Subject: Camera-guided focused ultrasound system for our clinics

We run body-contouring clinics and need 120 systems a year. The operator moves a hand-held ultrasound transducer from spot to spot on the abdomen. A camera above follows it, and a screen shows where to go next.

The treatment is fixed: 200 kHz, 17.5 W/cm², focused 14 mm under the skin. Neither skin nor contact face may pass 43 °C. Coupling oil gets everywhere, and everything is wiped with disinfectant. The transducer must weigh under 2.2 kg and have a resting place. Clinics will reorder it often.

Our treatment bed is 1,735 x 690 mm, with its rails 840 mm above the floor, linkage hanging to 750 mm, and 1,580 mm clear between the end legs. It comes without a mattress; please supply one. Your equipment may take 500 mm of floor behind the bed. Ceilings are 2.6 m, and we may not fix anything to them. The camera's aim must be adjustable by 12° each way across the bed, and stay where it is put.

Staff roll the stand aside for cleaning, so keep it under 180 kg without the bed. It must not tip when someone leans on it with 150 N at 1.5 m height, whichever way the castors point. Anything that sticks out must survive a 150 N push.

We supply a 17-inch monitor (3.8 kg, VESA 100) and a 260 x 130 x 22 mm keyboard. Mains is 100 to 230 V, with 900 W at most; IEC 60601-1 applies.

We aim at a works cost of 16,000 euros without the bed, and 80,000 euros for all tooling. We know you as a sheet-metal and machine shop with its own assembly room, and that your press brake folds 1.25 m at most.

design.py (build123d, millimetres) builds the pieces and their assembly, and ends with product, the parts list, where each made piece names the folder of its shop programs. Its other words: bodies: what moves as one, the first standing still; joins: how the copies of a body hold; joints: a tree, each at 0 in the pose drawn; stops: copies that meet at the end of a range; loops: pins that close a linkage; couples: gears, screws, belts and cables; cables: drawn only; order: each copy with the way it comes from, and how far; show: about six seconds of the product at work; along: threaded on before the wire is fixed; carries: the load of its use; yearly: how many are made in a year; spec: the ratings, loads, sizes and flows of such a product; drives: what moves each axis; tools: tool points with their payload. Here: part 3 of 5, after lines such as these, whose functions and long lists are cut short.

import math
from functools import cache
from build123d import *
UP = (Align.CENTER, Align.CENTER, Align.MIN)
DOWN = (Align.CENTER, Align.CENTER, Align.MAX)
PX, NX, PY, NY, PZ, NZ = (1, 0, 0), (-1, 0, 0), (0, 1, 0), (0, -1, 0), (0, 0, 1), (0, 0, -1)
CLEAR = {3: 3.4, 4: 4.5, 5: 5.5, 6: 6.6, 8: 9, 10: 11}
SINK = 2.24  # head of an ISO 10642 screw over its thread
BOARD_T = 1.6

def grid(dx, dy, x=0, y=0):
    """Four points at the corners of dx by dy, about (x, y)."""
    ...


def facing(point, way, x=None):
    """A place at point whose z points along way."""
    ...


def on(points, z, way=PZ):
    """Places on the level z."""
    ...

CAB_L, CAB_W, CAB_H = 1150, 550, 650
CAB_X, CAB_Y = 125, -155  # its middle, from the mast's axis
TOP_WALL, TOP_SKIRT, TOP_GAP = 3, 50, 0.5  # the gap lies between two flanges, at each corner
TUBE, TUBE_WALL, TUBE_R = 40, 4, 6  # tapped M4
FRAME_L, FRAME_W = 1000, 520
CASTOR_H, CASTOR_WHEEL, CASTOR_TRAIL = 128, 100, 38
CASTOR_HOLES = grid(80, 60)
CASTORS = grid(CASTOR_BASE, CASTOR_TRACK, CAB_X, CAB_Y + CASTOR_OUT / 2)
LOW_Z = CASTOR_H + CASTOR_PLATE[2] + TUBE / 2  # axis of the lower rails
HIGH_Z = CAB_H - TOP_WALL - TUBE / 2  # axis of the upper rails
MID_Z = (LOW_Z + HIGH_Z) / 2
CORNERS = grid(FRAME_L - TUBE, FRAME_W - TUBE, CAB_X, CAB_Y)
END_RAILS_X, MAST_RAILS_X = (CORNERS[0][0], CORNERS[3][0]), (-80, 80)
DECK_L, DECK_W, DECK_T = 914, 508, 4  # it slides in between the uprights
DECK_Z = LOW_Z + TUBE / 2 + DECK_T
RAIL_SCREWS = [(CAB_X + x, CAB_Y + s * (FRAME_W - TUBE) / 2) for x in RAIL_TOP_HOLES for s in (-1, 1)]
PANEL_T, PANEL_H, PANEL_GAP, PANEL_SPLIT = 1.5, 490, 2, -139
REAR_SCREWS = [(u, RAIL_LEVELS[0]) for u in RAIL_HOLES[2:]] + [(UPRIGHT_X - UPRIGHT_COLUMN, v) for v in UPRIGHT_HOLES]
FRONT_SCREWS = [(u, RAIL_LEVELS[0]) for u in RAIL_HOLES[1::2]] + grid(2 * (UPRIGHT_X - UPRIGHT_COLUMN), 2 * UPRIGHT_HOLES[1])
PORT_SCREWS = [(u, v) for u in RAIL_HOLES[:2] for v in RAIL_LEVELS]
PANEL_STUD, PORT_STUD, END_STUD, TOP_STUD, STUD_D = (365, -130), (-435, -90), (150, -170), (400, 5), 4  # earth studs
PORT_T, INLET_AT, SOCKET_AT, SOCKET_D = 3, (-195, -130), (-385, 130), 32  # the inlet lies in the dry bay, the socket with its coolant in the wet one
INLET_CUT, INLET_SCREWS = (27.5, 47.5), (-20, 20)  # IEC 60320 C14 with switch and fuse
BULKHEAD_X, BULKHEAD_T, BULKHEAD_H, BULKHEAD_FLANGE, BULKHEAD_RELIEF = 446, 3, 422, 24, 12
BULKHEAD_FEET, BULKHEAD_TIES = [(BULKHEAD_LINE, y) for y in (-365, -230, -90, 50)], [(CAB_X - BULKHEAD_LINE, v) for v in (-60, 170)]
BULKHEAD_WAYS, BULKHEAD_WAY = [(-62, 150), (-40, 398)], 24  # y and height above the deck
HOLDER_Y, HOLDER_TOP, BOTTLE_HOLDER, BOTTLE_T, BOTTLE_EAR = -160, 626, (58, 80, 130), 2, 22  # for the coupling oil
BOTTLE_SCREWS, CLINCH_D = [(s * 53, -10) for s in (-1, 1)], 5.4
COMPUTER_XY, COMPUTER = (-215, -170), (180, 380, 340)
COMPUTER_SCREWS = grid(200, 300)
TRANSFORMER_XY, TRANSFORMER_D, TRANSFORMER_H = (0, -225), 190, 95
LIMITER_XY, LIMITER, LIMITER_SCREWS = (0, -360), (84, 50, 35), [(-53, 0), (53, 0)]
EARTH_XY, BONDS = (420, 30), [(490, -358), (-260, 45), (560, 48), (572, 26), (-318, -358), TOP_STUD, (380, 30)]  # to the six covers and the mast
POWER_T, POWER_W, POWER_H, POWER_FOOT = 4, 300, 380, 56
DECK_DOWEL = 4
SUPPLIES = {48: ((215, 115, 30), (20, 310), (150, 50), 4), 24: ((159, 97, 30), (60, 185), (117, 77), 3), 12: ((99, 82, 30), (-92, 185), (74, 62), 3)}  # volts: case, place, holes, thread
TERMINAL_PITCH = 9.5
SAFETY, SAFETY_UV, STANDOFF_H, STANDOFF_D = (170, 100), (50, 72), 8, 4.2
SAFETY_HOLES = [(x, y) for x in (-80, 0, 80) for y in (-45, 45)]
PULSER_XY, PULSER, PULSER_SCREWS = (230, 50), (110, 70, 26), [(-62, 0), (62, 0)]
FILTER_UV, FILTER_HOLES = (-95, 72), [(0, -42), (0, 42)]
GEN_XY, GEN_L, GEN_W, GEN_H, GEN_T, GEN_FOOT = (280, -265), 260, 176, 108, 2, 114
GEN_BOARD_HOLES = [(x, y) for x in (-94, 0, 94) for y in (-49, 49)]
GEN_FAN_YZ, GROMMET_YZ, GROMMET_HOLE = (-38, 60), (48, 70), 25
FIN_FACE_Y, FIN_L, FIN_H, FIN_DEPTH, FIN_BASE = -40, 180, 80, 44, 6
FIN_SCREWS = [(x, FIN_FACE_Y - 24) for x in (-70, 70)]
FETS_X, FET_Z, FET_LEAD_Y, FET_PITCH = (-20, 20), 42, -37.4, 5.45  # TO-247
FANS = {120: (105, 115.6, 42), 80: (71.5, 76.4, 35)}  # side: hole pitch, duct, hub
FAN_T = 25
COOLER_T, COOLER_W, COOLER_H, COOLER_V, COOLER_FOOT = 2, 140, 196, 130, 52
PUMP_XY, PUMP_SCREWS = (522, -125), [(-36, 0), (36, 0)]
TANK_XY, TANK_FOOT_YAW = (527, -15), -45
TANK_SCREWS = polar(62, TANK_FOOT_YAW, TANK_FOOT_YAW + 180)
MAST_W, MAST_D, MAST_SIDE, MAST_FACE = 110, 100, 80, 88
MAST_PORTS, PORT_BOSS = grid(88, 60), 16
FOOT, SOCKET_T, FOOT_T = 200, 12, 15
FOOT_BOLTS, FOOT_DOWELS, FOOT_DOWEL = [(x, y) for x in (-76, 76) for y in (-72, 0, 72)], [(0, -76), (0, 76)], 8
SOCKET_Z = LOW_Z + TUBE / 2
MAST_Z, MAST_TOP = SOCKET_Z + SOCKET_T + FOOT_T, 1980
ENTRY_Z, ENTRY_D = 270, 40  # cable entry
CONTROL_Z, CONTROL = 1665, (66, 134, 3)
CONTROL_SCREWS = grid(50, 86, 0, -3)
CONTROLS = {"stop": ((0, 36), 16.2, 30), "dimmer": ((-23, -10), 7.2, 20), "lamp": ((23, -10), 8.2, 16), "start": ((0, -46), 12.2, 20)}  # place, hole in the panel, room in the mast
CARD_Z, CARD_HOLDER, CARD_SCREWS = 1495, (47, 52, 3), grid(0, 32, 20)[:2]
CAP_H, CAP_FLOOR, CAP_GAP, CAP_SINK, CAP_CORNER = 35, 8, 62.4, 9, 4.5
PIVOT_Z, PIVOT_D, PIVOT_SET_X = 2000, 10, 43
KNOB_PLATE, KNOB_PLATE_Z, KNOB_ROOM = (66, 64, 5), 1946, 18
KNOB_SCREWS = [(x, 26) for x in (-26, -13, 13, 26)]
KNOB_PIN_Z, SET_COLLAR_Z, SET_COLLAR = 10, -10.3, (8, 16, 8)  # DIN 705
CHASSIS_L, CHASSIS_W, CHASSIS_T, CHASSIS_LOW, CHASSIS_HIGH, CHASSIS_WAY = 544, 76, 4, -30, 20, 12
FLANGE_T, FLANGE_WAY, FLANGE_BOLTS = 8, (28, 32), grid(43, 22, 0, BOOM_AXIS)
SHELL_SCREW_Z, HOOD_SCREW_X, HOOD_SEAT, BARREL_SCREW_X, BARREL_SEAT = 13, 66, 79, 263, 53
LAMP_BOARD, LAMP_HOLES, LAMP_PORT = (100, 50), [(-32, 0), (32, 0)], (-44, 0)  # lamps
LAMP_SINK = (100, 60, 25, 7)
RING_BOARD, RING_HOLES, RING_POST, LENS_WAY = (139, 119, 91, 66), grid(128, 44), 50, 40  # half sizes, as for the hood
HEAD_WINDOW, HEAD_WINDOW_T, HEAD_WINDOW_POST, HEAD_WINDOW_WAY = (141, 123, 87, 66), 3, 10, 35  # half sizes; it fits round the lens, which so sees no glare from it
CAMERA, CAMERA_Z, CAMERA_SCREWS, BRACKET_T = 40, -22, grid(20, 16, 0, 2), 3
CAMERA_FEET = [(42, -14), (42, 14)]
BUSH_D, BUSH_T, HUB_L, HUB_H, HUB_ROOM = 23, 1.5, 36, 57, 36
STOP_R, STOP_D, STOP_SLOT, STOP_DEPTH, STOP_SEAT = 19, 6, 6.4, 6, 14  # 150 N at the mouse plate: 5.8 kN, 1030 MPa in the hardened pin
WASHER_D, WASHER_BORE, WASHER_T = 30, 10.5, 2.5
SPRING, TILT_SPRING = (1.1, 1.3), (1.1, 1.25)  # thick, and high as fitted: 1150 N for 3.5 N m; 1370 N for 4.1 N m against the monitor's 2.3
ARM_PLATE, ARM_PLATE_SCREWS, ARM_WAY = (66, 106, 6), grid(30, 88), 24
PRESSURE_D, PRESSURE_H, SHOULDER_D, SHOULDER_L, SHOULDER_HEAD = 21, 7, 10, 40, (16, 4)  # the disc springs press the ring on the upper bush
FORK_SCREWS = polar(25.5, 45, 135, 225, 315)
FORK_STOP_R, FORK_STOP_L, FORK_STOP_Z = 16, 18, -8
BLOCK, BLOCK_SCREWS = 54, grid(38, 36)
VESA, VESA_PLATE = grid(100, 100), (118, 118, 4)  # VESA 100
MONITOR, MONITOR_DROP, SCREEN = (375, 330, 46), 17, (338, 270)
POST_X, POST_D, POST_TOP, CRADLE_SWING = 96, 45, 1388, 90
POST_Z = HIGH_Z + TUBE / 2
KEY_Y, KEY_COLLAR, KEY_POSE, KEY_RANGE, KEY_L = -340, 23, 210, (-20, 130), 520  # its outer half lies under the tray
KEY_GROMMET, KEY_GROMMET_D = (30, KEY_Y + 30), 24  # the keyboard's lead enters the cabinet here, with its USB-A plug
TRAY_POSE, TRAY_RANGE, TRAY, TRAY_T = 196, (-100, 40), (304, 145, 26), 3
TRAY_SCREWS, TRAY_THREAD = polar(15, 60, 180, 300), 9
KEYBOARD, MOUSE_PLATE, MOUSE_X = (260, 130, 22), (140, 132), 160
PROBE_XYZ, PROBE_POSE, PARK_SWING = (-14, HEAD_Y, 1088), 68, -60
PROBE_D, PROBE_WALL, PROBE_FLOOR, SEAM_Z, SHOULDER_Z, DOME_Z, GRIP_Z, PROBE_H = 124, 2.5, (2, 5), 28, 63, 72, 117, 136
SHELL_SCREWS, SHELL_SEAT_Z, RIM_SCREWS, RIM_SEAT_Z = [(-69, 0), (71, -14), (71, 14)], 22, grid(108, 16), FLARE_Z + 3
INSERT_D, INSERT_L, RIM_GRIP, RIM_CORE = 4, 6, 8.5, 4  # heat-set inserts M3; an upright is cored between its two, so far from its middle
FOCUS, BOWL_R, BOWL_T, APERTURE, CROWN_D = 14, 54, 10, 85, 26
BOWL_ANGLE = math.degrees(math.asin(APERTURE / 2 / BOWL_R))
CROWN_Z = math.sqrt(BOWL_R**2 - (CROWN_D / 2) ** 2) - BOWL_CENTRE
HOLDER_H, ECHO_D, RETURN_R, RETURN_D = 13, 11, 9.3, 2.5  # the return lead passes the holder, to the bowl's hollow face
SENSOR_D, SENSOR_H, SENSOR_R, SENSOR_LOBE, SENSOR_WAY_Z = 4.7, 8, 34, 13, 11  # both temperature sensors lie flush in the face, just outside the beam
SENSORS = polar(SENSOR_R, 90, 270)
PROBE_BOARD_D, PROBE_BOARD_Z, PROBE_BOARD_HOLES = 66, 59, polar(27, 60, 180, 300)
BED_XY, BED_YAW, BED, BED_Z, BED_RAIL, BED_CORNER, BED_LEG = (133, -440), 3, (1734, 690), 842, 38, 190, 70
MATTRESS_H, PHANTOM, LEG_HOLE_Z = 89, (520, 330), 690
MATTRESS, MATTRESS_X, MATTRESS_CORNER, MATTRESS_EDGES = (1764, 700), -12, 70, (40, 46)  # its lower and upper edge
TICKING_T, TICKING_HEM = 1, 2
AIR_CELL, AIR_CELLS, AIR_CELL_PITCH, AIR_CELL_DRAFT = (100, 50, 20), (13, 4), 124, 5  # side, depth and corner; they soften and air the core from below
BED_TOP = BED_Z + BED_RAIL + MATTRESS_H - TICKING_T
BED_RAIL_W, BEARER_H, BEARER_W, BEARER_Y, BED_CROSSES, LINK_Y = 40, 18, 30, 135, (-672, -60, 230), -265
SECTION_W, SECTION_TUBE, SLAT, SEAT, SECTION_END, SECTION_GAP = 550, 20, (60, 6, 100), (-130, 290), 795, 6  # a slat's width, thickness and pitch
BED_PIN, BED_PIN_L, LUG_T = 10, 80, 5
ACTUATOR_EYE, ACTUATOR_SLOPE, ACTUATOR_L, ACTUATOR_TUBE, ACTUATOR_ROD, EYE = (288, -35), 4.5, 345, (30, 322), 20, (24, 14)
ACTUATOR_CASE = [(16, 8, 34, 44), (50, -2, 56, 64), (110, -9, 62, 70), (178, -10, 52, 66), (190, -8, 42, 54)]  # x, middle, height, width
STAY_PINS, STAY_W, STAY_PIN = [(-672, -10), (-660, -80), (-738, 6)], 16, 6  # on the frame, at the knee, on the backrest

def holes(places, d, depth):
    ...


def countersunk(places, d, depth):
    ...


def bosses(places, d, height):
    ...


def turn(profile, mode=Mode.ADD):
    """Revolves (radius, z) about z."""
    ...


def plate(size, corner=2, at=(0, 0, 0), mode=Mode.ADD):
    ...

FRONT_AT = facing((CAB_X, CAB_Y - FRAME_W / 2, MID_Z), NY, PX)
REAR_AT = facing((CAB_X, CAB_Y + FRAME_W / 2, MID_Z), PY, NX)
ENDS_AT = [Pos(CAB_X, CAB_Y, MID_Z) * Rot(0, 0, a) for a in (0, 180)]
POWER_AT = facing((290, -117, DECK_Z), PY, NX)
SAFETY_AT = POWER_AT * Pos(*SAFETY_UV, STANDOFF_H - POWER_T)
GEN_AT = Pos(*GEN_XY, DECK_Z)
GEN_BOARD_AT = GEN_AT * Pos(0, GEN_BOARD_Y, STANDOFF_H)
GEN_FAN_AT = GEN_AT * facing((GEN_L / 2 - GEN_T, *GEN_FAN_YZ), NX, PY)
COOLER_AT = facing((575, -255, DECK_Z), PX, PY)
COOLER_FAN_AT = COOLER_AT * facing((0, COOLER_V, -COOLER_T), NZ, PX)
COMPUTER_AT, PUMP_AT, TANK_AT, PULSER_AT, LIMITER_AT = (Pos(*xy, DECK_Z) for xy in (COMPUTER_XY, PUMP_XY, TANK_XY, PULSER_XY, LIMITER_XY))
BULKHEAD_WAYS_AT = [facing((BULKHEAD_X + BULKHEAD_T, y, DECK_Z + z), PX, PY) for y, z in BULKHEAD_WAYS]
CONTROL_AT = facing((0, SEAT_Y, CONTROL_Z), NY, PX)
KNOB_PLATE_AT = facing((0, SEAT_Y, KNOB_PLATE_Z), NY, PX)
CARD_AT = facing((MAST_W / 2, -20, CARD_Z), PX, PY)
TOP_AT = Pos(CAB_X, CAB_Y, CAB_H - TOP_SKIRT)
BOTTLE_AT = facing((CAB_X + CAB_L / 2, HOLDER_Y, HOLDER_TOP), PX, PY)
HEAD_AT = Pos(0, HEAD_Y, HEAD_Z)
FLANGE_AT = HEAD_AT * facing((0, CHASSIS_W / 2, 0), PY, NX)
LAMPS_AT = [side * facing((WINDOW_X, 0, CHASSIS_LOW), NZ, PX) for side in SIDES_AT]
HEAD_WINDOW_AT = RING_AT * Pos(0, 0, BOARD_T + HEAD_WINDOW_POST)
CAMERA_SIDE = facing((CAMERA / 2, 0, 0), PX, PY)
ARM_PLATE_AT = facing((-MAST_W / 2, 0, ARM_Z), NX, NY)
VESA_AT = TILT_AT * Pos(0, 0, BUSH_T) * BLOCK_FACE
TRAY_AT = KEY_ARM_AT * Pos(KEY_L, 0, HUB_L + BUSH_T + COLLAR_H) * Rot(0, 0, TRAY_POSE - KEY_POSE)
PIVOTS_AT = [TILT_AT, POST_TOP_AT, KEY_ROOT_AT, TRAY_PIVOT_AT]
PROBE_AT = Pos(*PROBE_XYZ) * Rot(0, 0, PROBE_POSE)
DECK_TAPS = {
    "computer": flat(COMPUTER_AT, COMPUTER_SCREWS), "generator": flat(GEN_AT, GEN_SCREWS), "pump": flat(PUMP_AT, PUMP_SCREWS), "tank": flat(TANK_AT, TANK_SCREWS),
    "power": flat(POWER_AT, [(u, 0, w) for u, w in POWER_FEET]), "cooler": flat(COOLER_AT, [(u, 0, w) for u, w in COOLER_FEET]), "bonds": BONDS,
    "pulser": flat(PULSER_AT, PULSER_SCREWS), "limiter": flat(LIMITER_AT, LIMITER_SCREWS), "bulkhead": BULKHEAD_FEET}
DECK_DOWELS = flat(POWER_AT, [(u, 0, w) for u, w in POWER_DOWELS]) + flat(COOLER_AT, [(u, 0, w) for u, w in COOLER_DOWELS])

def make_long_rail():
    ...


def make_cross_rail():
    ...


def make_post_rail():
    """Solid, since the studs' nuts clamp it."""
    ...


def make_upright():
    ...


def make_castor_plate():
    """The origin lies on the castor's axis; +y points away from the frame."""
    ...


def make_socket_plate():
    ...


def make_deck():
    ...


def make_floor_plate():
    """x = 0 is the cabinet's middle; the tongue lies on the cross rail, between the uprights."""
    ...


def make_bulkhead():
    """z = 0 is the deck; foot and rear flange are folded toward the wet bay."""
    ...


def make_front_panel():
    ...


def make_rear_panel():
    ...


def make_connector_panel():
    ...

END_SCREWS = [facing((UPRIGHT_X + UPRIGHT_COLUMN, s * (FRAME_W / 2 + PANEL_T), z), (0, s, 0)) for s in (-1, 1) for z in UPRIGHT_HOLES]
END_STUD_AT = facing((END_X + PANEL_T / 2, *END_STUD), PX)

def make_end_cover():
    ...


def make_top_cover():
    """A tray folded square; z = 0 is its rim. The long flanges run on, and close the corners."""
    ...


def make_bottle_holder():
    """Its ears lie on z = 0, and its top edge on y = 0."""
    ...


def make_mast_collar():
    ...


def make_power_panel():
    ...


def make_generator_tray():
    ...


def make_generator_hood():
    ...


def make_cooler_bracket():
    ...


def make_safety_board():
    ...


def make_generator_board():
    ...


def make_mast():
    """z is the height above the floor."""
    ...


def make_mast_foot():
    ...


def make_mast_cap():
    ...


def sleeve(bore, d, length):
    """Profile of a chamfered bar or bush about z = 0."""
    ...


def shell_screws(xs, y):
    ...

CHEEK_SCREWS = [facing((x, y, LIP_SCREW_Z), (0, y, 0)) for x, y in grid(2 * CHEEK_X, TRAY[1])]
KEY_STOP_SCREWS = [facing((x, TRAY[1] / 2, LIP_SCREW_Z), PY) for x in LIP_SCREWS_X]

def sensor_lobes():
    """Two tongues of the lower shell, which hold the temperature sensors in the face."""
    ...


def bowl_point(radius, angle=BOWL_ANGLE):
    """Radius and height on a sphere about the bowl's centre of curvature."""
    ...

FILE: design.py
def make_coupling_body():
    """Poured face up into the cup that bowl, ring and lower shell make, and cured under a glass plate laid on the shell's lip; it bonds to all three."""
    crown = math.degrees(math.asin(CROWN_D / 2 / BOWL_R))
    with BuildPart() as body:
        with BuildSketch(Plane.XZ):
            with BuildLine():
                Polyline(bowl_point(BOWL_R, crown), (0, CROWN_Z), (0, 0), (APERTURE / 2, 0), bowl_point(BOWL_R))
                ThreePointArc(bowl_point(BOWL_R), bowl_point(BOWL_R, BOWL_ANGLE / 2), bowl_point(BOWL_R, crown))
            make_face()
        revolve(axis=Axis.Z)
        add(sensor_lobes(), mode=Mode.SUBTRACT)
        holes(on(SENSORS, SENSOR_H), SENSOR_D, SENSOR_H)
    return body.part


def make_sensor_holder():
    with BuildPart() as holder:
        Cylinder(CROWN_D / 2 - 0.15, HOLDER_H, align=UP)
        holes(on([(0, 0)], HOLDER_H), ECHO_D + 0.3, HOLDER_H)
        holes(on([(0, RETURN_R)], HOLDER_H), RETURN_D, HOLDER_H)
    return holder.part


def make_transducer_board():
    with BuildPart() as board:
        Cylinder(PROBE_BOARD_D / 2, BOARD_T, align=UP)
        holes(on(PROBE_BOARD_HOLES, BOARD_T), 2.7, BOARD_T)
    return board.part


# ---- Bought: fasteners and bushes

HEADS = {"ISO4762": {3: (5.5, 3), 4: (7, 4), 5: (8.5, 5), 8: (13, 8), 10: (16, 10)}, "ISO7380": {3: (5.7, 1.65), 4: (7.6, 2.2)},
         "ISO4017": {8: (13, 5.3)}, "TAPPING": {2.2: (4.2, 1.8), 2.9: (5.5, 2.4)}}
NUTS = {"ISO4032": {4: (7, 3.2), 5: (8, 4.7), 8: (13, 6.8), 20: (30, 18)}, "ISO7040": {10: (16, 8.4)}}


def hexagon(flats, z, height, mode=Mode.ADD):
    with BuildSketch(Plane.XY.offset(z), mode=Mode.PRIVATE) as outline:
        RegularPolygon(flats / 2, 6, major_radius=False)
    extrude(outline.sketch, height, mode=mode)


@cache
def make_screw(name):
    kind, size = name.split()
    d, length = map(float, size.lstrip("M").split("x"))
    point = 0.8 * d if kind == "TAPPING" else min(0.12 * d, 0.6)
    tip = [(0, -length), (max(d / 2 - point, 0.1 * d), -length), (d / 2, point - length)]
    head, high = HEADS.get(kind, {}).get(d, (d, 0))
    with BuildPart() as screw:
        if kind == "ISO10642":
            turn(tip + [(d / 2, (1 - SINK) * d / 2), (SINK * d / 2, 0), (0, 0)])
        elif kind in ("ISO4017", "ISO4026"):
            turn(tip + [(d / 2, 0), (0, 0)])
        elif kind == "ISO4762":
            turn(tip + [(d / 2, 0), (head / 2, 0), (head / 2, 0.9 * high), (0.45 * head, high), (0, high)])
        else:
            turn(tip + [(d / 2, 0), (head / 2, 0), (head / 2, 0.2 * high), (0.42 * head, 0.62 * high), (0.3 * head, high), (0, high)])
        if kind == "ISO4017":
            hexagon(head, 0, high)
        else:
            hexagon((0.8 if kind == "ISO4762" else 0.55) * d, high - 0.4 * d, d, Mode.SUBTRACT)
    return screw.part


@cache
def make_nut(name):
    kind, size = name.split()
    d = int(size[1:])
    flats, high = NUTS[kind][d]
    with BuildPart() as nut:
        hexagon(flats, 0, high)
        if kind == "ISO7040":
            turn([(0, high), (0.47 * flats, high), (0.4 * flats, high + 0.3 * d), (0, high + 0.3 * d)])
        holes(on([(0, 0)], 2 * high), d, 2 * high)
    return nut.part


@cache
def make_pin(d, length, bore=0):
    with BuildPart() as pin:
        turn([(bore / 2, 0), (0.4 * d, 0), (d / 2, 0.1 * d), (d / 2, length - 0.1 * d), (0.4 * d, length), (bore / 2, length)])
    return pin.part


@cache
def make_ring(bore, d, high):
    with BuildPart() as ring:
        turn([(bore / 2, 0), (d / 2, 0), (d / 2, high), (bore / 2, high)])
    return ring.part


@cache
def make_bush(bore, d, length, flange, t):
    """The flange lies on z = 0."""
    with BuildPart() as bush:
        turn([(bore / 2, t - 0.4), (bore / 2 + 0.4, t), (flange / 2, t), (flange / 2, 0), (d / 2, 0), (d / 2, t - length + 0.8), (d / 2 - 0.3, t - length), (bore / 2, t - length)])
    return bush.part


@cache
def make_disc_spring(t, high):
    """As fitted."""
    with BuildPart() as disc:
        turn([(10, 0), (10, t), (5.1, high), (5.1, high - t)])
    return disc.part


def make_shoulder_screw():
    with BuildPart() as screw:
        r, high = SHOULDER_HEAD[0] / 2, SHOULDER_HEAD[1]
        turn([(0, high), (r - 0.6, high), (r, high - 0.6), (r, 0), (4.98, 0), (4.98, -40), (4, -40), (4, -52.2), (3.2, -53), (0, -53)])
        hexagon(5, high - 3.5, 4, Mode.SUBTRACT)
    return screw.part


def make_set_collar():
    bore, d, width = SET_COLLAR
    with BuildPart() as collar:
        turn(sleeve(bore, d, width))
        holes([facing((d / 2, 0, 0), PX)], 3, d)
    return collar.part


def make_spacer(length):
    with BuildPart() as spacer:
        hexagon(5.5, 0, length)
        Cylinder(1.5, 6, align=DOWN)
        holes(on([(0, 0)], length), 3, 7)
    return spacer.part


def make_insert():
    with BuildPart() as insert:
        turn([(1.5, 0), (INSERT_D / 2, 0), (INSERT_D / 2, -INSERT_L), (1.5, -INSERT_L)])
    return insert.part


def make_clinch_nut():
    with BuildPart() as nut:
        turn([(2, 2), (3.95, 2), (3.95, 0), (CLINCH_D / 2, 0), (CLINCH_D / 2, -0.9), (2, -0.9)])
    return nut.part


def make_pull_dowel():
    """Its thread lies at the outer end."""
    with BuildPart() as dowel:
        add(make_pin(STOP_D, FORK_STOP_L))
        holes(on([(0, 0)], FORK_STOP_L), 4, 6)
    return dowel.part


def make_hub_cap():
    r = HUB_ROOM / 2 + 0.12  # as free
    with BuildPart() as cap:
        turn([(0, 0), (r, 0), (r, -4), (r + 0.12, -4), (r - 0.6, -7), (r - 1.5, -7), (r - 1.5, -1.5), (0, -1.5)])
        plate((2, 6, 1.5), 0.5, (r - 3, 0, -1.5), Mode.SUBTRACT)  # to prise it out
    return cap.part


def make_grommet():
    r = GROMMET_HOLE / 2
    with BuildPart() as grommet:
        turn([(r - 3, 2), (r + 3, 2), (r + 3, 0), (r, 0), (r, -GEN_T), (r + 3, -GEN_T), (r + 3, -GEN_T - 2), (r - 3, -GEN_T - 2)])
    return grommet.part


def make_star_knob():
    with BuildPart() as knob:
        with BuildSketch(Plane.XY.offset(13)) as star:
            Circle(20)
            with PolarLocations(22.4, 7, 12):
                Circle(6, mode=Mode.SUBTRACT)
            fillet(star.vertices(), 2.4)
        extrude(amount=13)
        with Locations((0, 0, -10)):
            Sphere(36, mode=Mode.INTERSECT)
        Cylinder(7, 13, align=UP)
        turn([(0, 0), (4.4, 0), (4, 0.4), (4, 15), (0, 15)], Mode.SUBTRACT)
        holes(on([(0, 0)], 26), 10, 2)
        holes([facing((7, 0, KNOB_PIN_Z - 3), PX)], 3, 14)
    return knob.part


# ---- Bought: units in the cabinet

CASTOR_AXLE = (-CASTOR_TRAIL, 0, CASTOR_WHEEL / 2 - CASTOR_H)


def make_castor_top():
    with BuildPart() as top:
        plate((100, 85, 3), 7.5, (0, 0, -3))
        holes(on(CASTOR_HOLES, 0), 9, 3)
        turn([(0, -3), (23, -3), (29, -8), (6, -8), (6, -15.5), (9, -15.5), (6, -18.5), (0, -18.5)])  # upper race and king pin
    return top.part


def make_castor_fork():
    with BuildPart() as fork:
        with BuildSketch(Plane.XZ):
            Polygon((32, -13), (-62, -13), (-52, -82), (-38, -91), (-27, -86), (32, -23), align=None)
        extrude(amount=22, both=True)
        with Locations((0, 0, -15.5)):
            Box(200, 39, 100, align=DOWN, mode=Mode.SUBTRACT)
        turn([(0, -8), (29, -8), (32, -13), (0, -13)])  # lower race
        holes(on([(0, 0)], 0), 12.2, 20)
        with Locations(facing(CASTOR_AXLE, PY)):
            Cylinder(5, 44.4)
        with Locations(Pos(-85, 0, -22) * Rot(0, -12, 0)):  # brake pedal
            Box(56, 42, 3)
    return fork.part


def make_castor_wheel():
    with BuildPart() as wheel:
        with BuildSketch() as section:
            half = [(5.1, 19.3), (11, 19.3), (11, 7), (36, 7), (38, 16), (CASTOR_WHEEL / 2, 16)]
            Polygon(*[(r, -w) for r, w in half], *half[::-1], align=None)
            fillet(section.vertices().group_by(Axis.X)[-1], 5)
        revolve(axis=Axis.Y)
    return wheel.part


def make_computer():
    w, d, h = COMPUTER
    with BuildPart() as case:
        plate(COMPUTER, 5)
        plate((w + 40, d - 50, 3), 4)
        holes(on(COMPUTER_SCREWS, 3), CLEAR[4], 3)
        with BuildSketch(Plane.XZ.offset(d / 2)):  # drive bays and grille
            with Locations((0, h - 60)):
                with GridLocations(0, 46, 1, 2):
                    Rectangle(148, 42)
            with Locations((0, 100)):
                with GridLocations(0, 14, 1, 10):
                    Rectangle(130, 6)
        extrude(amount=-2, mode=Mode.SUBTRACT)
    return case.part


def make_transformer():
    with BuildPart() as core:
        Cylinder(TRANSFORMER_D / 2, TRANSFORMER_H - 2, align=UP)
        fillet(core.edges().filter_by(GeomType.CIRCLE), 18)
        Cylinder(65, TRANSFORMER_H, align=UP)  # clamping disc
        holes(on([(0, 0)], TRANSFORMER_H), CLEAR[8], TRANSFORMER_H)
    return core.part


def make_limiter():
    with BuildPart() as case:
        plate(LIMITER, 3)
        plate((LIMITER[0] + 36, 30, 2), 4)
        holes(on(LIMITER_SCREWS, 2), CLEAR[4], 2)
    return case.part


def make_supply(volts):
    (length, width, height), _, pattern, d = SUPPLIES[volts]
    with BuildPart() as case:
        plate((length, width, height), 1.5)
        with Locations((length / 2, 0, height / 2)):  # terminal step
            Box(17, width, height, align=(Align.MAX, Align.CENTER, Align.MIN), mode=Mode.SUBTRACT)
        with Locations((length / 2 - 8.5, 0, height / 2)):
            with GridLocations(0, TERMINAL_PITCH, 1, 2 * (width // 24)):
                Box(13, 1.5, 8, align=UP)
        with BuildSketch(Plane.XY.offset(height)):  # vents
            with Locations((-8, 0)):
                with GridLocations(12, 0, int(length // 16), 1):
                    Rectangle(5, width - 20)
        extrude(amount=-1.5, mode=Mode.SUBTRACT)
        holes(on(grid(*pattern), 0, NZ), d, 5)
    return case.part


def make_filter():
    with BuildPart() as can:
        plate((50, 66, 30), 4)
        plate((20, 96, 1), 4)
        holes(on(FILTER_HOLES, 1), CLEAR[4], 1)
    return can.part


def make_inlet():
    with BuildPart() as inlet:
        plate((31, 51.5, 3))
        plate((50, 12, 3), 5)
        plate((INLET_CUT[0] - 0.4, INLET_CUT[1] - 0.4, 24), 2, (0, 0, -24))
        plate((24, 16, 16), 2, (0, -13.5, -13), Mode.SUBTRACT)
        for x, y in ((-7, -15), (7, -15), (0, -11)):
            plate((2, 4, 13), 0.5, (x, y, -13))
        plate((20, 12, 3), 1, (0, 14, 3))  # rocker
        countersunk(on([(x, 0) for x in INLET_SCREWS], 3), 3, 3)
    return inlet.part


def make_panel_unit(head, high, d, deep, room=0):
    """A round unit for one panel hole: head in front, threaded barrel behind."""
    with BuildPart() as unit:
        turn([(0, high), (head / 2 - 0.6, high), (head / 2, high - 0.6), (head / 2, 0), (d / 2, 0), (d / 2, -deep), (0, -deep)])
        if room:
            holes(on([(0, 0)], high), *room)
    return unit.part


def make_panel_nut(d, flats, high):
    with BuildPart() as nut:
        hexagon(flats, 0, high)
        holes(on([(0, 0)], high), d, high)
    return nut.part

def make_umbilical_plug():
    with BuildPart() as plug:
        turn([(0, -10), (13, -10), (13, 6), (19, 6), (19, 34), (15, 36), (15, 60), (8, 85), (0, 85)])
    return plug.part


def make_fan_frame(side):
    pitch, duct, hub = FANS[side]
    with BuildPart() as frame:
        plate((side, side, FAN_T), 5)
        holes(on([(0, 0)], FAN_T), duct, FAN_T)
        holes(on(grid(pitch, pitch), FAN_T), 4.3, FAN_T)
        Cylinder(hub / 2, 3, align=UP)
        with PolarLocations(0, 2, 45, 180):
            Box(duct + 2, 4, 3, align=UP)
        Cylinder(2, 18, align=UP)
    return frame.part


def make_fan_rotor(side):
    _, duct, hub = FANS[side]
    with BuildPart() as rotor:
        with PolarLocations(duct / 4 + 2, 7):
            Box(duct / 2 - 10, 24, 1.2, rotation=(40, 0, 0))
        Cylinder(hub / 2, 21)
        holes(on([(0, 0)], -10.5, NZ), 4, 15)
    return rotor.part


def make_transistor():
    """TO-247 with its insulating pad; the origin is its screw hole, its leads point to -y."""
    with BuildPart() as fet:
        plate((15.8, 21, 5), 0.5, (0, -4.3, 0))
        holes(on([(0, 0)], 5), 3.5, 5)
        with Locations(*[facing((k * FET_PITCH, -14, FET_LEAD_Y - FIN_FACE_Y), NY) for k in (-1, 0, 1)]):
            Cylinder(0.7, 21, align=UP)
    return fet.part


SINK_FEET, SINK_FETS = on([(x, y - FIN_FACE_Y) for x, y in FIN_SCREWS], 0, NZ), [facing((x, 0, FET_Z - GEN_T), PY) for x in FETS_X]


def make_amplifier_sink():
    with BuildPart() as sink:
        with BuildSketch(Plane.YZ):
            Rectangle(FIN_BASE, FIN_H, align=(Align.MAX, Align.MIN))
            Rectangle(FIN_DEPTH, FIN_BASE, align=(Align.MAX, Align.MIN))  # foot
            with Locations(*[(0, FIN_H - 15 * k) for k in range(5)]):
                Rectangle(FIN_DEPTH, 3, align=Align.MAX)
        extrude(amount=FIN_L / 2, both=True)
        holes(SINK_FEET, 4, FIN_BASE)
        holes(SINK_FETS, 3, FIN_BASE)
    return sink.part


def make_pulser():
    with BuildPart() as case:
        plate(PULSER, 3)
        plate((PULSER[0] + 28, 30, 2), 4)
        holes(on(PULSER_SCREWS, 2), CLEAR[4], 2)
    return case.part


RADIATOR_PORTS = [(-25, 78), (25, 78)]


def make_radiator():
    pitch = FANS[120][0]
    with BuildPart() as radiator:
        plate((120, 162, 30), 5, (0, 8, 0))
        with BuildSketch():
            with GridLocations(11, 0, 9, 1):
                Rectangle(7, 96)
        extrude(amount=30, mode=Mode.SUBTRACT)
        holes(on(grid(pitch, pitch), 0, NZ), 4, 10)
        bosses(on(RADIATOR_PORTS, 0, NZ), 7, 20)
    return radiator.part


PUMP_OUTLET, PUMP_H, FLOW_L = facing((0, -44, 72), NY, PX), 108, 36
TANK_OUTLET, TANK_RETURN = facing((0, -64, 145), NY), facing((0, -56, 176), NY, PX)  # the outlet has a dip tube; the flow switch is screwed into the return


def make_pump():
    with BuildPart() as pump:
        plate((88, 52, 6), 8)  # rubber foot
        turn([(0, 6), (24, 6), (24, 58), (28, 60), (28, 84), (8, 88), (4, 90), (4, PUMP_H), (0, PUMP_H)])
        bosses([PUMP_OUTLET * Pos(0, 0, -20)], 7, 20)
        holes(on(PUMP_SCREWS, 6), CLEAR[4], 6)
    return pump.part


def make_flow_switch():
    with BuildPart() as switch:
        turn([(0, -8), (6.6, -8), (6.6, 0), (9, 0), (9, 22), (4, 22), (4, FLOW_L), (0, FLOW_L)])
        hexagon(19, 0, 8)
    return switch.part


def make_tank():
    with BuildPart() as tank:
        turn([(0, 0), (48, 0), (48, 190), (22, 205), (22, 222), (0, 222)])
        with BuildSketch():  # foot
            RectangleRounded(140, 24, 8, rotation=TANK_FOOT_YAW)
        extrude(amount=6)
        bosses([TANK_OUTLET * Pos(0, 0, -20)], 7, 20)
        bosses([TANK_RETURN * Pos(0, 0, -12)], 18, 12)
        holes([TANK_RETURN], 13.2, 10)
        holes(on(TANK_SCREWS, 6), CLEAR[4], 6)
    return tank.part


# ---- Bought: units on the stand

def make_stop_button():
    with BuildPart() as head:
        with Locations((0, 0, 13)):
            Cylinder(15, 14, align=UP)
        fillet(head.edges().group_by(Axis.Z)[-1], 7)
        fillet(head.edges().group_by(Axis.Z)[0], 1.5)
        bosses(on([(0, 0)], 4.2), 13.1, 10)
    return head.part


def make_lens_cap(d, high):
    with BuildPart() as cap:
        Cylinder(d / 2, high, align=UP)
        fillet(cap.edges().group_by(Axis.Z)[-1], min(d, high) / 3)
    return cap.part


def make_dimmer():
    with BuildPart() as pot:
        turn([(0, 14), (3, 14), (3, 6), (3.5, 6), (3.5, -CONTROL[2]), (8, -CONTROL[2]), (8, -CONTROL[2] - 10), (0, -CONTROL[2] - 10)])
    return pot.part


def make_dimmer_knob():
    with BuildPart() as knob:
        turn([(0, 17), (6, 17), (7, 16), (7.5, 3), (3.6, 3), (3.6, 7), (3, 7), (3, 14), (0, 14)])
    return knob.part


def make_lamp_sink():
    length, width, height, base = LAMP_SINK
    with BuildPart() as sink:
        with BuildSketch(Plane.YZ):
            Rectangle(width, base, align=(Align.CENTER, Align.MIN))
            with GridLocations((width - 3.5) / 5, 0, 6, 1):
                Rectangle(3.5, height, align=(Align.CENTER, Align.MIN))
        extrude(amount=length / 2, both=True)
        holes(on(LAMP_HOLES, 0, NZ), 3, base)
    return sink.part


def make_camera():
    with BuildPart() as camera:
        plate((CAMERA, CAMERA, CAMERA), 3, (0, 0, CAMERA_Z))
        holes(on([(0, 0)], CAMERA_Z, NZ), 25.4, 6)  # C-mount, 1 inch x 32
        holes([CAMERA_SIDE * Pos(*p) for p in CAMERA_SCREWS], 3, 6)
    return camera.part


def make_lens():
    with BuildPart() as lens:
        turn([(0, 4), (12.7, 4), (12.7, 0), (15, 0), (15, -18), (16.5, -18), (16.5, -30), (15, -30), (15, -44), (17, -48), (17, -72), (15, -72), (15, -68), (0, -66)])
    return lens.part


def make_monitor():
    """The origin is the middle of its VESA 100 face; the screen looks along z."""
    w, h, t = MONITOR
    with BuildPart() as case:
        with BuildSketch():
            RectangleRounded(w - 150, h - 150, 20)
        with BuildSketch(Plane.XY.offset(t - 24)):
            RectangleRounded(w - 90, h - 90, 20)
        loft()
        plate((w, h, 24), 5, (0, -MONITOR_DROP, t - 24))
        fillet(case.edges().group_by(Axis.Z)[-1], 2)
        plate((SCREEN[0] + 2, SCREEN[1] + 2, 4), 1, (0, SCREEN_Y, t - 4), Mode.SUBTRACT)
        chin = -MONITOR_DROP - h / 2 + 17
        with BuildSketch(Plane.XY.offset(t)):  # five keys
            with Locations((7, chin)):
                with GridLocations(17, 0, 5, 1):
                    SlotOverall(13, 7, 90)
        extrude(amount=1.5)
        with BuildSketch(Plane.XY.offset(t)):  # loudspeakers
            with Locations((-142, chin), (142, chin)):
                with GridLocations(0, 4, 1, 3):
                    Rectangle(40, 2)
        extrude(amount=-1, mode=Mode.SUBTRACT)
        plate((130, 24, 16), 6, (-30, chin - 14, t - 32))  # sockets
        holes(on(VESA, 0, NZ), 4, 9)
    return case.part


SCREEN_Y = -5


def make_screen():
    with BuildPart() as screen:
        plate((*SCREEN, 1), 1)
    return screen.part


def make_keyboard():
    with BuildPart() as keyboard:
        plate(KEYBOARD, 6)
        fillet(keyboard.edges().group_by(Axis.Z)[0], TRAY_T + 1)
        with BuildSketch(Plane.XY.offset(KEYBOARD[2])):
            with Locations((0, -17)):
                with GridLocations(17.5, 17.5, 14, 5):
                    Rectangle(14.5, 14.5)
        extrude(amount=4)
        plate((64, 32, 1), 3, (0, 45, KEYBOARD[2] - 1), Mode.SUBTRACT)  # touch pad
    return keyboard.part


# ---- Bought: in the transducer

def make_bowl():
    inner, outer = BOWL_R, BOWL_R + BOWL_T
    with BuildPart() as bowl:
        with BuildSketch(Plane.XZ):
            with BuildLine():
                for r in (inner, outer):
                    ThreePointArc(bowl_point(r, 0), bowl_point(r, BOWL_ANGLE / 2), bowl_point(r))
                for angle in (0, BOWL_ANGLE):
                    Line(bowl_point(inner, angle), bowl_point(outer, angle))
            make_face()
        revolve(axis=Axis.Z)
        holes(on([(0, 0)], outer), CROWN_D, outer)
    return bowl.part


GLAND_WALL = PROBE_WALL + 0.25


def make_gland():
    with BuildPart() as gland:
        turn([(6, -9), (10, -9), (10, 0), (12, 0), (12, 21), (9, 27), (6, 27)])
        hexagon(25, 0, 6.5)
        hexagon(25, 10, 10)
        holes(on([(0, 0)], 27), 12, 27)
    return gland.part


# ---- The bed, bought without its mattress; and the phantom

ACTUATOR_AT = Pos(ACTUATOR_EYE[0], LINK_Y, ACTUATOR_EYE[1]) * Rot(0, -ACTUATOR_SLOPE, 0)
ROD_EYE = (ACTUATOR_AT * Pos(ACTUATOR_L, 0, 0)).position
HINGES_X = (SEAT[0] - SECTION_GAP - SECTION_TUBE, SEAT[1] + SECTION_GAP + SECTION_TUBE)
BED_HINGES = [facing((x, s * (SECTION_W / 2 - SECTION_TUBE), BEARER_H + SECTION_TUBE / 2), (0, s, 0)) for x in HINGES_X for s in (-1, 1)]
FORK_EARS = [LINK_Y + s * (EYE[1] + LUG_T) / 2 for s in (-1, 1)]


def link(ends, width, ys, pin, bored):
    """Flat bars between two points (x, z), one at each of ys."""
    a, b = (Vector(*p) for p in ends)
    with BuildSketch(*[Plane.XZ.offset(-y) for y in ys], mode=Mode.PRIVATE) as bars:
        SlotCenterPoint((a + b) / 2, b, width)
        with Locations(*bored):
            Circle(pin / 2, mode=Mode.SUBTRACT)
    extrude(bars.sketch, LUG_T / 2, both=True)


def lying_section(start, end):
    """A frame of square tube with slats, which lies on the bearers."""
    width, thick, pitch = SLAT
    with BuildPart(mode=Mode.PRIVATE) as section:
        with BuildSketch(Plane(((start + end) / 2, 0, BEARER_H))):
            RectangleRounded(end - start, SECTION_W, 4)
            Rectangle(end - start - 2 * SECTION_TUBE, SECTION_W - 2 * SECTION_TUBE, mode=Mode.SUBTRACT)
        extrude(amount=SECTION_TUBE)
        with Locations(((start + end) / 2, 0, BED_RAIL)):
            with GridLocations(pitch, 0, int((end - start - 2 * SECTION_TUBE) // pitch), 1):
                Box(width, SECTION_W - SECTION_TUBE, thick, align=DOWN)
    return section.part


def make_bed_frame():
    length, width = (size - 8 for size in BED)
    with BuildPart() as frame:
        with BuildSketch():
            Rectangle(BED[0] - 2 * BED_CORNER, width)
            Rectangle(length, BED[1] - 2 * BED_CORNER)
            Rectangle(length - 2 * BED_RAIL_W, width - 2 * BED_RAIL_W, mode=Mode.SUBTRACT)
        extrude(amount=BED_RAIL)
        with GridLocations(0, 2 * BEARER_Y, 1, 2):
            Box(length - BED_RAIL_W, BEARER_W, BEARER_H, align=UP)
        with Locations(*[(x, 0) for x in BED_CROSSES]):
            Box(BEARER_W, width - 2 * BED_RAIL_W, BEARER_H, align=UP)
        add(lying_section(*SEAT))
        link([(BED_CROSSES[2], 4), ACTUATOR_EYE], EYE[0], FORK_EARS, BED_PIN, [ACTUATOR_EYE])
        link([(BED_CROSSES[0], 4), STAY_PINS[0]], STAY_W, [LINK_Y - LUG_T], STAY_PIN, STAY_PINS[:1])
        holes([place * Pos(0, 0, BED_PIN_L) for place in BED_HINGES], BED_PIN, BED_PIN_L)
        holes([facing((-48, -width / 2, BED_RAIL / 2), NY)], 16, 6)
    return frame.part


def make_backrest():
    with BuildPart() as rest:
        add(lying_section(-SECTION_END, SEAT[0] - SECTION_GAP))
        link([(STAY_PINS[2][0], BEARER_H + 4), STAY_PINS[2]], STAY_W, [LINK_Y], STAY_PIN, STAY_PINS[2:])
        holes([place * Pos(0, 0, BED_PIN_L) for place in BED_HINGES[:2]], BED_PIN, BED_PIN_L)
    return rest.part


def make_leg_rest():
    eye = (ROD_EYE.X, ROD_EYE.Z)
    with BuildPart() as rest:
        add(lying_section(SEAT[1] + SECTION_GAP, SECTION_END))
        link([(ROD_EYE.X, BEARER_H + 4), eye], EYE[0], FORK_EARS, BED_PIN, [eye])
        holes([place * Pos(0, 0, BED_PIN_L) for place in BED_HINGES[2:]], BED_PIN, BED_PIN_L)
    return rest.part


def make_bed_corner():
    """Its arms run along -x and -y."""
    reach = BED_CORNER - BED_LEG / 2 - 4
    with BuildPart() as corner:
        with BuildSketch():
            Circle(BED_LEG / 2 + 4)
            Polygon((0, 37), (-reach, 37), (-reach, -5), (-5, -5), (-5, -reach), (37, -reach), (37, 0), align=None)
        extrude(amount=BED_RAIL)
        fillet(corner.edges().group_by(Axis.Z)[0], 3)
    return corner.part


def make_bed_leg():
    with BuildPart() as leg:
        turn([(0, 0), (28, 0), (28, 300), (BED_LEG / 2, 300), (BED_LEG / 2, BED_Z), (0, BED_Z)])
        holes([facing((0, -BED_LEG / 2, LEG_HOLE_Z), NY)], 12, 6)
    return leg.part


def make_bed_actuator():
    """Gear case with its rear eye, motor and guide tube; x runs along the spindle."""
    tube, reach = ACTUATOR_TUBE
    x, z, high, _ = ACTUATOR_CASE[2]
    with BuildPart() as actuator:
        for along, middle, height, width in ACTUATOR_CASE:
            with BuildSketch(Plane.YZ.offset(along)):
                with Locations((0, middle)):
                    RectangleRounded(width, height, 14)
        loft()
        bosses([facing((x, 0, 0), PX)], tube, reach - x)
        bosses([facing((x, 0, z), PY)], high - 10, 140)
        with BuildSketch(Plane.XZ):
            SlotCenterPoint((EYE[0] / 2, 0), (0, 0), EYE[0])
            Circle(BED_PIN / 2, mode=Mode.SUBTRACT)
        extrude(amount=EYE[1] / 2, both=True)
        holes([facing((reach, 0, 0), PX)], ACTUATOR_ROD, 100)
    return actuator.part


def make_actuator_rod():
    with BuildPart() as rod:
        bosses([facing((ACTUATOR_L - EYE[0] / 2 - 3, 0, 0), NX)], ACTUATOR_ROD, 100)
        with BuildSketch(Plane.XZ):
            SlotCenterPoint((ACTUATOR_L - 5, 0), (ACTUATOR_L, 0), ACTUATOR_ROD - 2)
            with Locations((ACTUATOR_L, 0)):
                Circle(BED_PIN / 2, mode=Mode.SUBTRACT)
        extrude(amount=EYE[1] / 2, both=True)
    return rod.part


def stay_link(k):
    """The stay folds at its knee when the backrest lies flat."""
    with BuildPart() as bar:
        link(STAY_PINS[k:k + 2], STAY_W, [LINK_Y - k * LUG_T], STAY_PIN, STAY_PINS[k:k + 2])
    return bar.part


def make_lower_stay():
    return stay_link(0)


def make_upper_stay():
    return stay_link(1)


def make_bed_rivet(d, grip):
    with BuildPart() as rivet:
        Cylinder(d / 2, grip)
        bosses(on([(0, 0)], grip / 2) + on([(0, 0)], -grip / 2, NZ), 1.6 * d, 2)
    return rivet.part


def mattress_form(inset):
    """z = 0 is the lying face of the bed."""
    with BuildPart() as form:
        plate((MATTRESS[0] - 2 * inset, MATTRESS[1] - 2 * inset, MATTRESS_H - 2 * inset), MATTRESS_CORNER - inset, (0, 0, inset - TICKING_T))
        for end, radius in zip((0, -1), MATTRESS_EDGES):
            fillet(form.edges().group_by(Axis.Z)[end], radius - inset)
    return form.part


def make_mattress_core():
    side, deep, corner = AIR_CELL
    with BuildPart() as core:
        add(mattress_form(TICKING_T))
        with BuildSketch():
            with GridLocations(AIR_CELL_PITCH, AIR_CELL_PITCH, *AIR_CELLS):
                RectangleRounded(side, side, corner)
        extrude(amount=deep, taper=AIR_CELL_DRAFT, mode=Mode.SUBTRACT)
    return core.part


def make_mattress_cover():
    """It is drawn over the core and tucked under its edge."""
    with BuildPart() as cover:
        add(mattress_form(0))
        add(mattress_form(TICKING_T), mode=Mode.SUBTRACT)
        split(bisect_by=Plane.XY.offset(TICKING_HEM), keep=Keep.TOP)
    return cover.part


def make_pillow():
    rows = [(-245, 28, 250, 5), (-215, 36, 245, 30), (-130, 48, 245, 56), (0, 46, 245, 58), (130, 36, 245, 44), (215, 22, 245, 22), (240, 14, 250, 5)]  # x, middle, half width, half height
    with BuildPart() as pillow:
        for x, z, wide, high in rows:
            with BuildSketch(Plane.YZ.offset(x)):
                with Locations((0, z)):
                    Ellipse(wide, high)
        loft()
        split(bisect_by=Plane.XY)
    return pillow.part


def make_phantom():
    with BuildPart() as phantom:
        plate((*PHANTOM, PROBE_XYZ[2] - BED_TOP), 130)
        fillet(phantom.edges().group_by(Axis.Z)[-1], 95)
    return phantom.part


# ---- Where the fasteners go: name: (size, places)

def at(place, points, z, way=PZ):
    return [place * p for p in on(points, z, way)]


CASTORS_AT = [Pos(x, y, CASTOR_H) for x, y in CASTORS]
SUPPLY_SCREWS = {volts: at(POWER_AT, grid(*pattern, *place), -POWER_T, NZ) for volts, (_, place, pattern, _) in SUPPLIES.items()}
FETS_AT = [GEN_AT * facing((x, FIN_FACE_Y, FET_Z), PY, NX) for x in FETS_X]
SMALL_FAN_HOLES, LARGE_FAN_HOLES = (grid(FANS[side][0], FANS[side][0]) for side in (80, 120))
INLET_PLACE, SOCKET_PLACE = REAR_AT * Pos(*INLET_AT, PORT_T), REAR_AT * Pos(*SOCKET_AT, PORT_T)
CONTROLS_AT = {name: CONTROL_AT * Pos(*place, CONTROL[2]) for name, (place, _, _) in CONTROLS.items()}
BEHIND = Pos(0, 0, -CONTROL[2]) * Rot(180, 0, 0)
SPRINGS_AT = [p * Pos(0, 0, HUB_L + 2 * BUSH_T + WASHER_T) for p in PIVOTS_AT]
M4_WASHER = (4.3, 9, 0.8)
COVER_STUDS = [(FRONT_AT * Pos(*PANEL_STUD, PANEL_T), PANEL_T), (REAR_AT * Pos(*PANEL_STUD, PANEL_T), PANEL_T), (REAR_AT * Pos(*PORT_STUD, PORT_T), PORT_T), *[(end * END_STUD_AT, PANEL_T) for end in ENDS_AT],
               (Pos(*TOP_STUD, CAB_H), TOP_WALL)]
EARTH_STUDS_AT = [place * Rot(180, 0, 0) for place, _ in COVER_STUDS]
EARTH_WASHERS_AT = [place * facing((0, 0, -t), NZ) for place, t in COVER_STUDS]
# All screws in metal are set with thread locker, but for those that carry earth.
SCREWS = {
    "Castor bolt": ("ISO4017 M8x12", [p for c in CASTORS_AT for p in at(c, CASTOR_HOLES, -3, NZ)]),
    "Deck screw": ("ISO7380 M4x10", on(RAIL_SCREWS, DECK_Z)),
    "Foot screw": ("ISO10642 M8x35", on(MAST_PORTS, MAST_Z - FOOT_T, NZ)),
    "Foot bolt": ("ISO4762 M10x25", on(FOOT_BOLTS, MAST_Z)),
    "Transformer bolt": ("ISO4017 M8x110", on([TRANSFORMER_XY], DECK_Z + TRANSFORMER_H)),
    "Limiter screw": ("ISO4762 M4x6", on(DECK_TAPS["limiter"], DECK_Z + 2)),
    "Computer screw": ("ISO4762 M4x8", on(DECK_TAPS["computer"], DECK_Z + 3)),
    "Power panel screw": ("ISO4762 M4x8", on(DECK_TAPS["power"], DECK_Z + POWER_T)),
    "Generator screw": ("ISO4762 M4x8", on(DECK_TAPS["generator"], DECK_Z + 2 * GEN_T)),
    "Cooler screw": ("ISO4762 M4x6", on(DECK_TAPS["cooler"], DECK_Z + COOLER_T)),
    "Pump and tank screw": ("ISO4762 M4x10", on(DECK_TAPS["pump"] + DECK_TAPS["tank"], DECK_Z + 6)),
    "Pulser screw": ("ISO4762 M4x6", on(DECK_TAPS["pulser"], DECK_Z + 2)),
    "Bulkhead screw": ("ISO7380 M4x8", on(BULKHEAD_FEET, DECK_Z + BULKHEAD_T)),
    "Earth stud": ("ISO4762 M5x16", on([EARTH_XY], DECK_Z - DECK_T, NZ)),
    "Large supply screw": ("ISO7380 M4x8", SUPPLY_SCREWS[48]),
    "Small supply screw": ("ISO7380 M3x8", SUPPLY_SCREWS[24] + SUPPLY_SCREWS[12]),
    "Filter screw": ("ISO7380 M4x6", at(POWER_AT * Pos(*FILTER_UV), FILTER_HOLES, 1)),
    "Safety board screw": ("ISO7380 M3x8", at(SAFETY_AT, SAFETY_HOLES, BOARD_T)),
    "Generator board screw": ("ISO7380 M3x8", at(GEN_BOARD_AT, GEN_BOARD_HOLES, BOARD_T)),
    "Heat sink screw": ("ISO7380 M4x8", at(GEN_AT, FIN_SCREWS, 0, NZ)),
    "Transistor screw": ("ISO4762 M3x10", [p * Pos(0, 0, 5) for p in FETS_AT]),
    "Generator fan screw": ("ISO7380 M4x35", at(GEN_FAN_AT, SMALL_FAN_HOLES, -GEN_T, NZ)),
    "Radiator screw": ("ISO7380 M4x35", at(COOLER_FAN_AT, LARGE_FAN_HOLES, FAN_T)),
    "Inlet screw": ("ISO10642 M3x8", at(INLET_PLACE, [(x, 0) for x in INLET_SCREWS], 3)),
    "Front cover screw": ("ISO7380 M4x8", at(FRONT_AT, FRONT_SCREWS, PANEL_T) + [e * s for e in ENDS_AT for s in END_SCREWS if (e * s).position.Y < CAB_Y]),
    "Rear cover screw": ("ISO7380 M4x8", at(REAR_AT, REAR_SCREWS, PANEL_T) + [e * s for e in ENDS_AT for s in END_SCREWS if (e * s).position.Y > CAB_Y]),
    "Connector panel screw": ("ISO7380 M4x8", at(REAR_AT, PORT_SCREWS + BULKHEAD_TIES, PORT_T)),
    "Bond screw": ("ISO4762 M4x6", on(BONDS, DECK_Z)),
    "Top cover screw": ("ISO7380 M4x8", on(RAIL_SCREWS, CAB_H)),
    "Bottle holder screw": ("ISO7380 M4x8", at(BOTTLE_AT, BOTTLE_SCREWS, BOTTLE_T)),
    "Control panel screw": ("ISO7380 M4x10", at(CONTROL_AT, CONTROL_SCREWS, CONTROL[2])),
    "Card holder screw": ("ISO7380 M3x10", at(CARD_AT, CARD_SCREWS, CARD_HOLDER[2])),
    "Cap screw": ("ISO4762 M8x45", on(MAST_PORTS, MAST_TOP + CAP_H - CAP_SINK)),
    "Pivot set screw": ("ISO4026 M5x10", on([(PIVOT_SET_X, 0)], PIVOT_Z + PIVOT_D / 2 + 10)),
    "Knob plate screw": ("ISO7380 M4x10", at(KNOB_PLATE_AT, KNOB_SCREWS, KNOB_PLATE[2])),
    "Head bolt": ("ISO4762 M5x12", at(FLANGE_AT, FLANGE_BOLTS, -CHASSIS_T, NZ)),
    "Camera screw": ("ISO7380 M3x8", at(HEAD_AT * CAMERA_SIDE, CAMERA_SCREWS, BRACKET_T)),
    "Camera bracket screw": ("ISO7380 M3x8", at(HEAD_AT, CAMERA_FEET, CHASSIS_LOW, NZ)),
    "Lamp screw": ("ISO7380 M3x10", [p for lamp in LAMPS_AT for p in at(lamp, LAMP_HOLES, BOARD_T)]),
    "Window screw": ("ISO7380 M3x8", at(HEAD_WINDOW_AT, RING_HOLES, HEAD_WINDOW_T)),
    "Hood screw": ("ISO4762 M4x45", [HEAD_AT * p for p in shell_screws((-HOOD_SCREW_X, HOOD_SCREW_X), HOOD_SEAT)]),
    "Barrel screw": ("ISO4762 M4x20", [HEAD_AT * p for p in shell_screws((-BARREL_SCREW_X, BARREL_SCREW_X), BARREL_SEAT)]),
    "Fork screw": ("ISO10642 M5x16", at(ARM_PLATE_AT, FORK_SCREWS, 0, NZ)),
    "Arm plate screw": ("ISO10642 M5x14", at(ARM_PLATE_AT, ARM_PLATE_SCREWS, ARM_PLATE[2])),
    "Block screw": ("ISO10642 M5x12", at(VESA_AT, BLOCK_SCREWS, VESA_PLATE[2])),
    "Monitor screw": ("ISO4762 M4x10", at(VESA_AT, VESA, 0, NZ)),
    "Tray screw": ("ISO10642 M4x10", at(TRAY_AT, TRAY_SCREWS, TRAY_T)),
    "Cheek screw": ("ISO7380 M4x12", [TRAY_AT * p for p in CHEEK_SCREWS]),
    "Keyboard stop screw": ("ISO7380 M4x10", [TRAY_AT * p for p in KEY_STOP_SCREWS]),
    "Transducer board screw": ("TAPPING 2.2x6.5", at(PROBE_AT, PROBE_BOARD_HOLES, PROBE_BOARD_Z, NZ)),
    "Shell screw": ("TAPPING 2.9x16", at(PROBE_AT, SHELL_SCREWS, SHELL_SEAT_Z, NZ)),
    "Rim screw": ("ISO7380 M3x8", at(PROBE_AT, RIM_SCREWS, RIM_SEAT_Z)),
    "Transformer nut": ("ISO4032 M8", on([TRANSFORMER_XY], DECK_Z - DECK_T, NZ)),
    "Earth nut": ("ISO4032 M5", on([EARTH_XY], DECK_Z)),
    "Cover earth nut": ("ISO4032 M4", [p * Pos(0, 0, M4_WASHER[2]) for p in EARTH_WASHERS_AT]),
    "Fan nut": ("ISO4032 M4", at(GEN_FAN_AT, SMALL_FAN_HOLES, FAN_T)),
    "Stud nut": ("ISO4032 M20", on([(POST_X, 0), (POST_X, KEY_Y)], POST_Z - TUBE, NZ)),
    "Pivot nut": ("ISO7040 M10", [p * Pos(0, 0, high) for p, (_, high) in zip(SPRINGS_AT, (TILT_SPRING, *[SPRING] * 3))]),
}


def fasteners(name):
    size, places = SCREWS[name]
    piece = make_nut(size) if size.split()[0] in NUTS else make_screw(size)
    return [place * piece for place in places]


def copies(places, piece):
    return [place * piece for place in places]


if __name__ == "__main__":
    ALONG_Y = Rot(0, 0, 90)
    assembly = Compound(children=[
        *copies([Pos(CAB_X, CAB_Y + s * (FRAME_W - TUBE) / 2, z) * Rot(0, 0, 90 + 90 * s) for z in (LOW_Z, HIGH_Z) for s in (-1, 1)], make_long_rail()),  # Long rail
        *copies([Pos(x, CAB_Y, z) * ALONG_Y for z, xs in ((LOW_Z, END_RAILS_X + MAST_RAILS_X), (HIGH_Z, END_RAILS_X)) for x in xs], make_cross_rail()),  # Cross rail
        Pos(POST_X, CAB_Y, HIGH_Z) * ALONG_Y * make_post_rail(),  # Post rail-1
        *copies([facing((x, y, MID_Z), NY if y < CAB_Y else PY, PZ) for x, y in CORNERS], make_upright()),  # Upright
        *copies([c * Rot(0, 0, a) for c, a in zip(CASTORS_AT, (180, 0, 180, 0))], make_castor_plate()),  # Castor plate
        Pos(0, 0, SOCKET_Z) * make_socket_plate(),  # Socket plate-1
        *copies([end * Pos(0, 0, SOCKET_Z - MID_Z) for end in ENDS_AT], make_floor_plate()),  # Floor plate
        *copies(CASTORS_AT, make_castor_top()),  # Castor top
        *copies(CASTORS_AT, make_castor_fork()),  # Castor fork
        *copies([c * Pos(*CASTOR_AXLE) for c in CASTORS_AT], make_castor_wheel()),  # Castor wheel
        Pos(0, 0, DECK_Z - DECK_T) * make_deck(),  # Deck-1
        *copies(on(DECK_DOWELS, DECK_Z - DECK_T), make_pin(DECK_DOWEL, 8)),  # Deck dowel
        Pos(0, 0, DECK_Z) * make_bulkhead(),  # Bulkhead-1
        *copies(BULKHEAD_WAYS_AT, make_bush(20, BULKHEAD_WAY, 8, 28, 1.5)),  # Bulkhead grommet
        FRONT_AT * make_front_panel(),  # Front panel-1
        REAR_AT * make_rear_panel(),  # Rear panel-1
        REAR_AT * make_connector_panel(),  # Connector panel-1
        *copies(ENDS_AT, make_end_cover()),  # End cover
        TOP_AT * make_top_cover(),  # Top cover-1
        Pos(*KEY_GROMMET, CAB_H) * make_bush(20, KEY_GROMMET_D, 8, 28, 1.5),  # Top grommet-1
        *copies(at(BOTTLE_AT, BOTTLE_SCREWS, -TOP_WALL, NZ), make_clinch_nut()),  # Bottle holder nut
        BOTTLE_AT * make_bottle_holder(),  # Bottle holder-1
        *copies(EARTH_STUDS_AT, make_ring(0, STUD_D, 12)),  # Cover earth stud
        *copies(EARTH_WASHERS_AT, make_ring(*M4_WASHER)),  # Cover earth washer
        Pos(0, 0, CAB_H) * make_mast_collar(),  # Mast collar-1
        INLET_PLACE * make_inlet(),  # Mains inlet-1
        SOCKET_PLACE * make_panel_unit(40, 6, SOCKET_D, 30, (26, 16)),  # Umbilical socket-1

        SOCKET_PLACE * facing((0, 0, -PORT_T), NZ) * make_panel_nut(SOCKET_D, 38, 5),  # Socket nut-1
        SOCKET_PLACE * make_umbilical_plug(),  # Umbilical plug-1
        COMPUTER_AT * make_computer(),  # Computer-1
        PULSER_AT * make_pulser(),  # Echo pulser-1
        Pos(*TRANSFORMER_XY, DECK_Z) * make_transformer(),  # Transformer-1
        LIMITER_AT * make_limiter(),  # Inrush limiter-1
        POWER_AT * make_power_panel(),  # Power panel-1
        POWER_AT * Pos(*SUPPLIES[48][1]) * make_supply(48),  # Amplifier supply-1
        POWER_AT * Pos(*SUPPLIES[24][1]) * make_supply(24),  # Control supply-1
        POWER_AT * Pos(*SUPPLIES[12][1]) * make_supply(12),  # Monitor supply-1
        POWER_AT * Pos(*FILTER_UV) * make_filter(),  # Mains filter-1
        *copies(at(SAFETY_AT, SAFETY_HOLES, -STANDOFF_H) + at(GEN_BOARD_AT, GEN_BOARD_HOLES, -STANDOFF_H), make_ring(3, STANDOFF_D, STANDOFF_H)),  # Standoff
        SAFETY_AT * make_safety_board(),  # Safety board-1
        GEN_AT * make_generator_tray(),  # Generator tray-1
        GEN_AT * make_generator_hood(),  # Generator hood-1
        GEN_AT * Pos(0, FIN_FACE_Y, GEN_T) * make_amplifier_sink(),  # Amplifier heat sink-1
        GEN_BOARD_AT * make_generator_board(),  # Generator board-1
        *copies(FETS_AT, make_transistor()),  # Power transistor
        GEN_FAN_AT * make_fan_frame(80),  # Generator fan frame-1
        GEN_FAN_AT * Pos(0, 0, 13.5) * make_fan_rotor(80),  # Generator fan rotor-1
        *copies([GEN_AT * facing((s * GEN_L / 2, *GROMMET_YZ), (s, 0, 0)) for s in (-1, 1)], make_grommet()),  # Grommet
        COOLER_AT * make_cooler_bracket(),  # Cooler bracket-1
        COOLER_FAN_AT * make_fan_frame(120),  # Radiator fan frame-1
        COOLER_FAN_AT * Pos(0, 0, 13.5) * make_fan_rotor(120),  # Radiator fan rotor-1
        COOLER_AT * Pos(0, COOLER_V, 0) * make_radiator(),  # Radiator-1
        PUMP_AT * make_pump(),  # Pump-1
        TANK_AT * TANK_RETURN * make_flow_switch(),  # Flow switch-1
        TANK_AT * make_tank(),  # Coolant tank-1
        *copies(on(FOOT_DOWELS, SOCKET_Z), make_pin(FOOT_DOWEL, 24)),  # Foot dowel
        Pos(0, 0, MAST_Z - FOOT_T) * make_mast_foot(),  # Mast foot-1
        Pos(0, 0, 0) * make_mast(),  # Mast-1
        facing((0, -MAST_D / 2, ENTRY_Z), NY) * make_bush(34, ENTRY_D, 11, 46, 1.5),  # Mast grommet-1
        Pos(0, 0, MAST_TOP) * make_mast_cap(),  # Mast cap-1
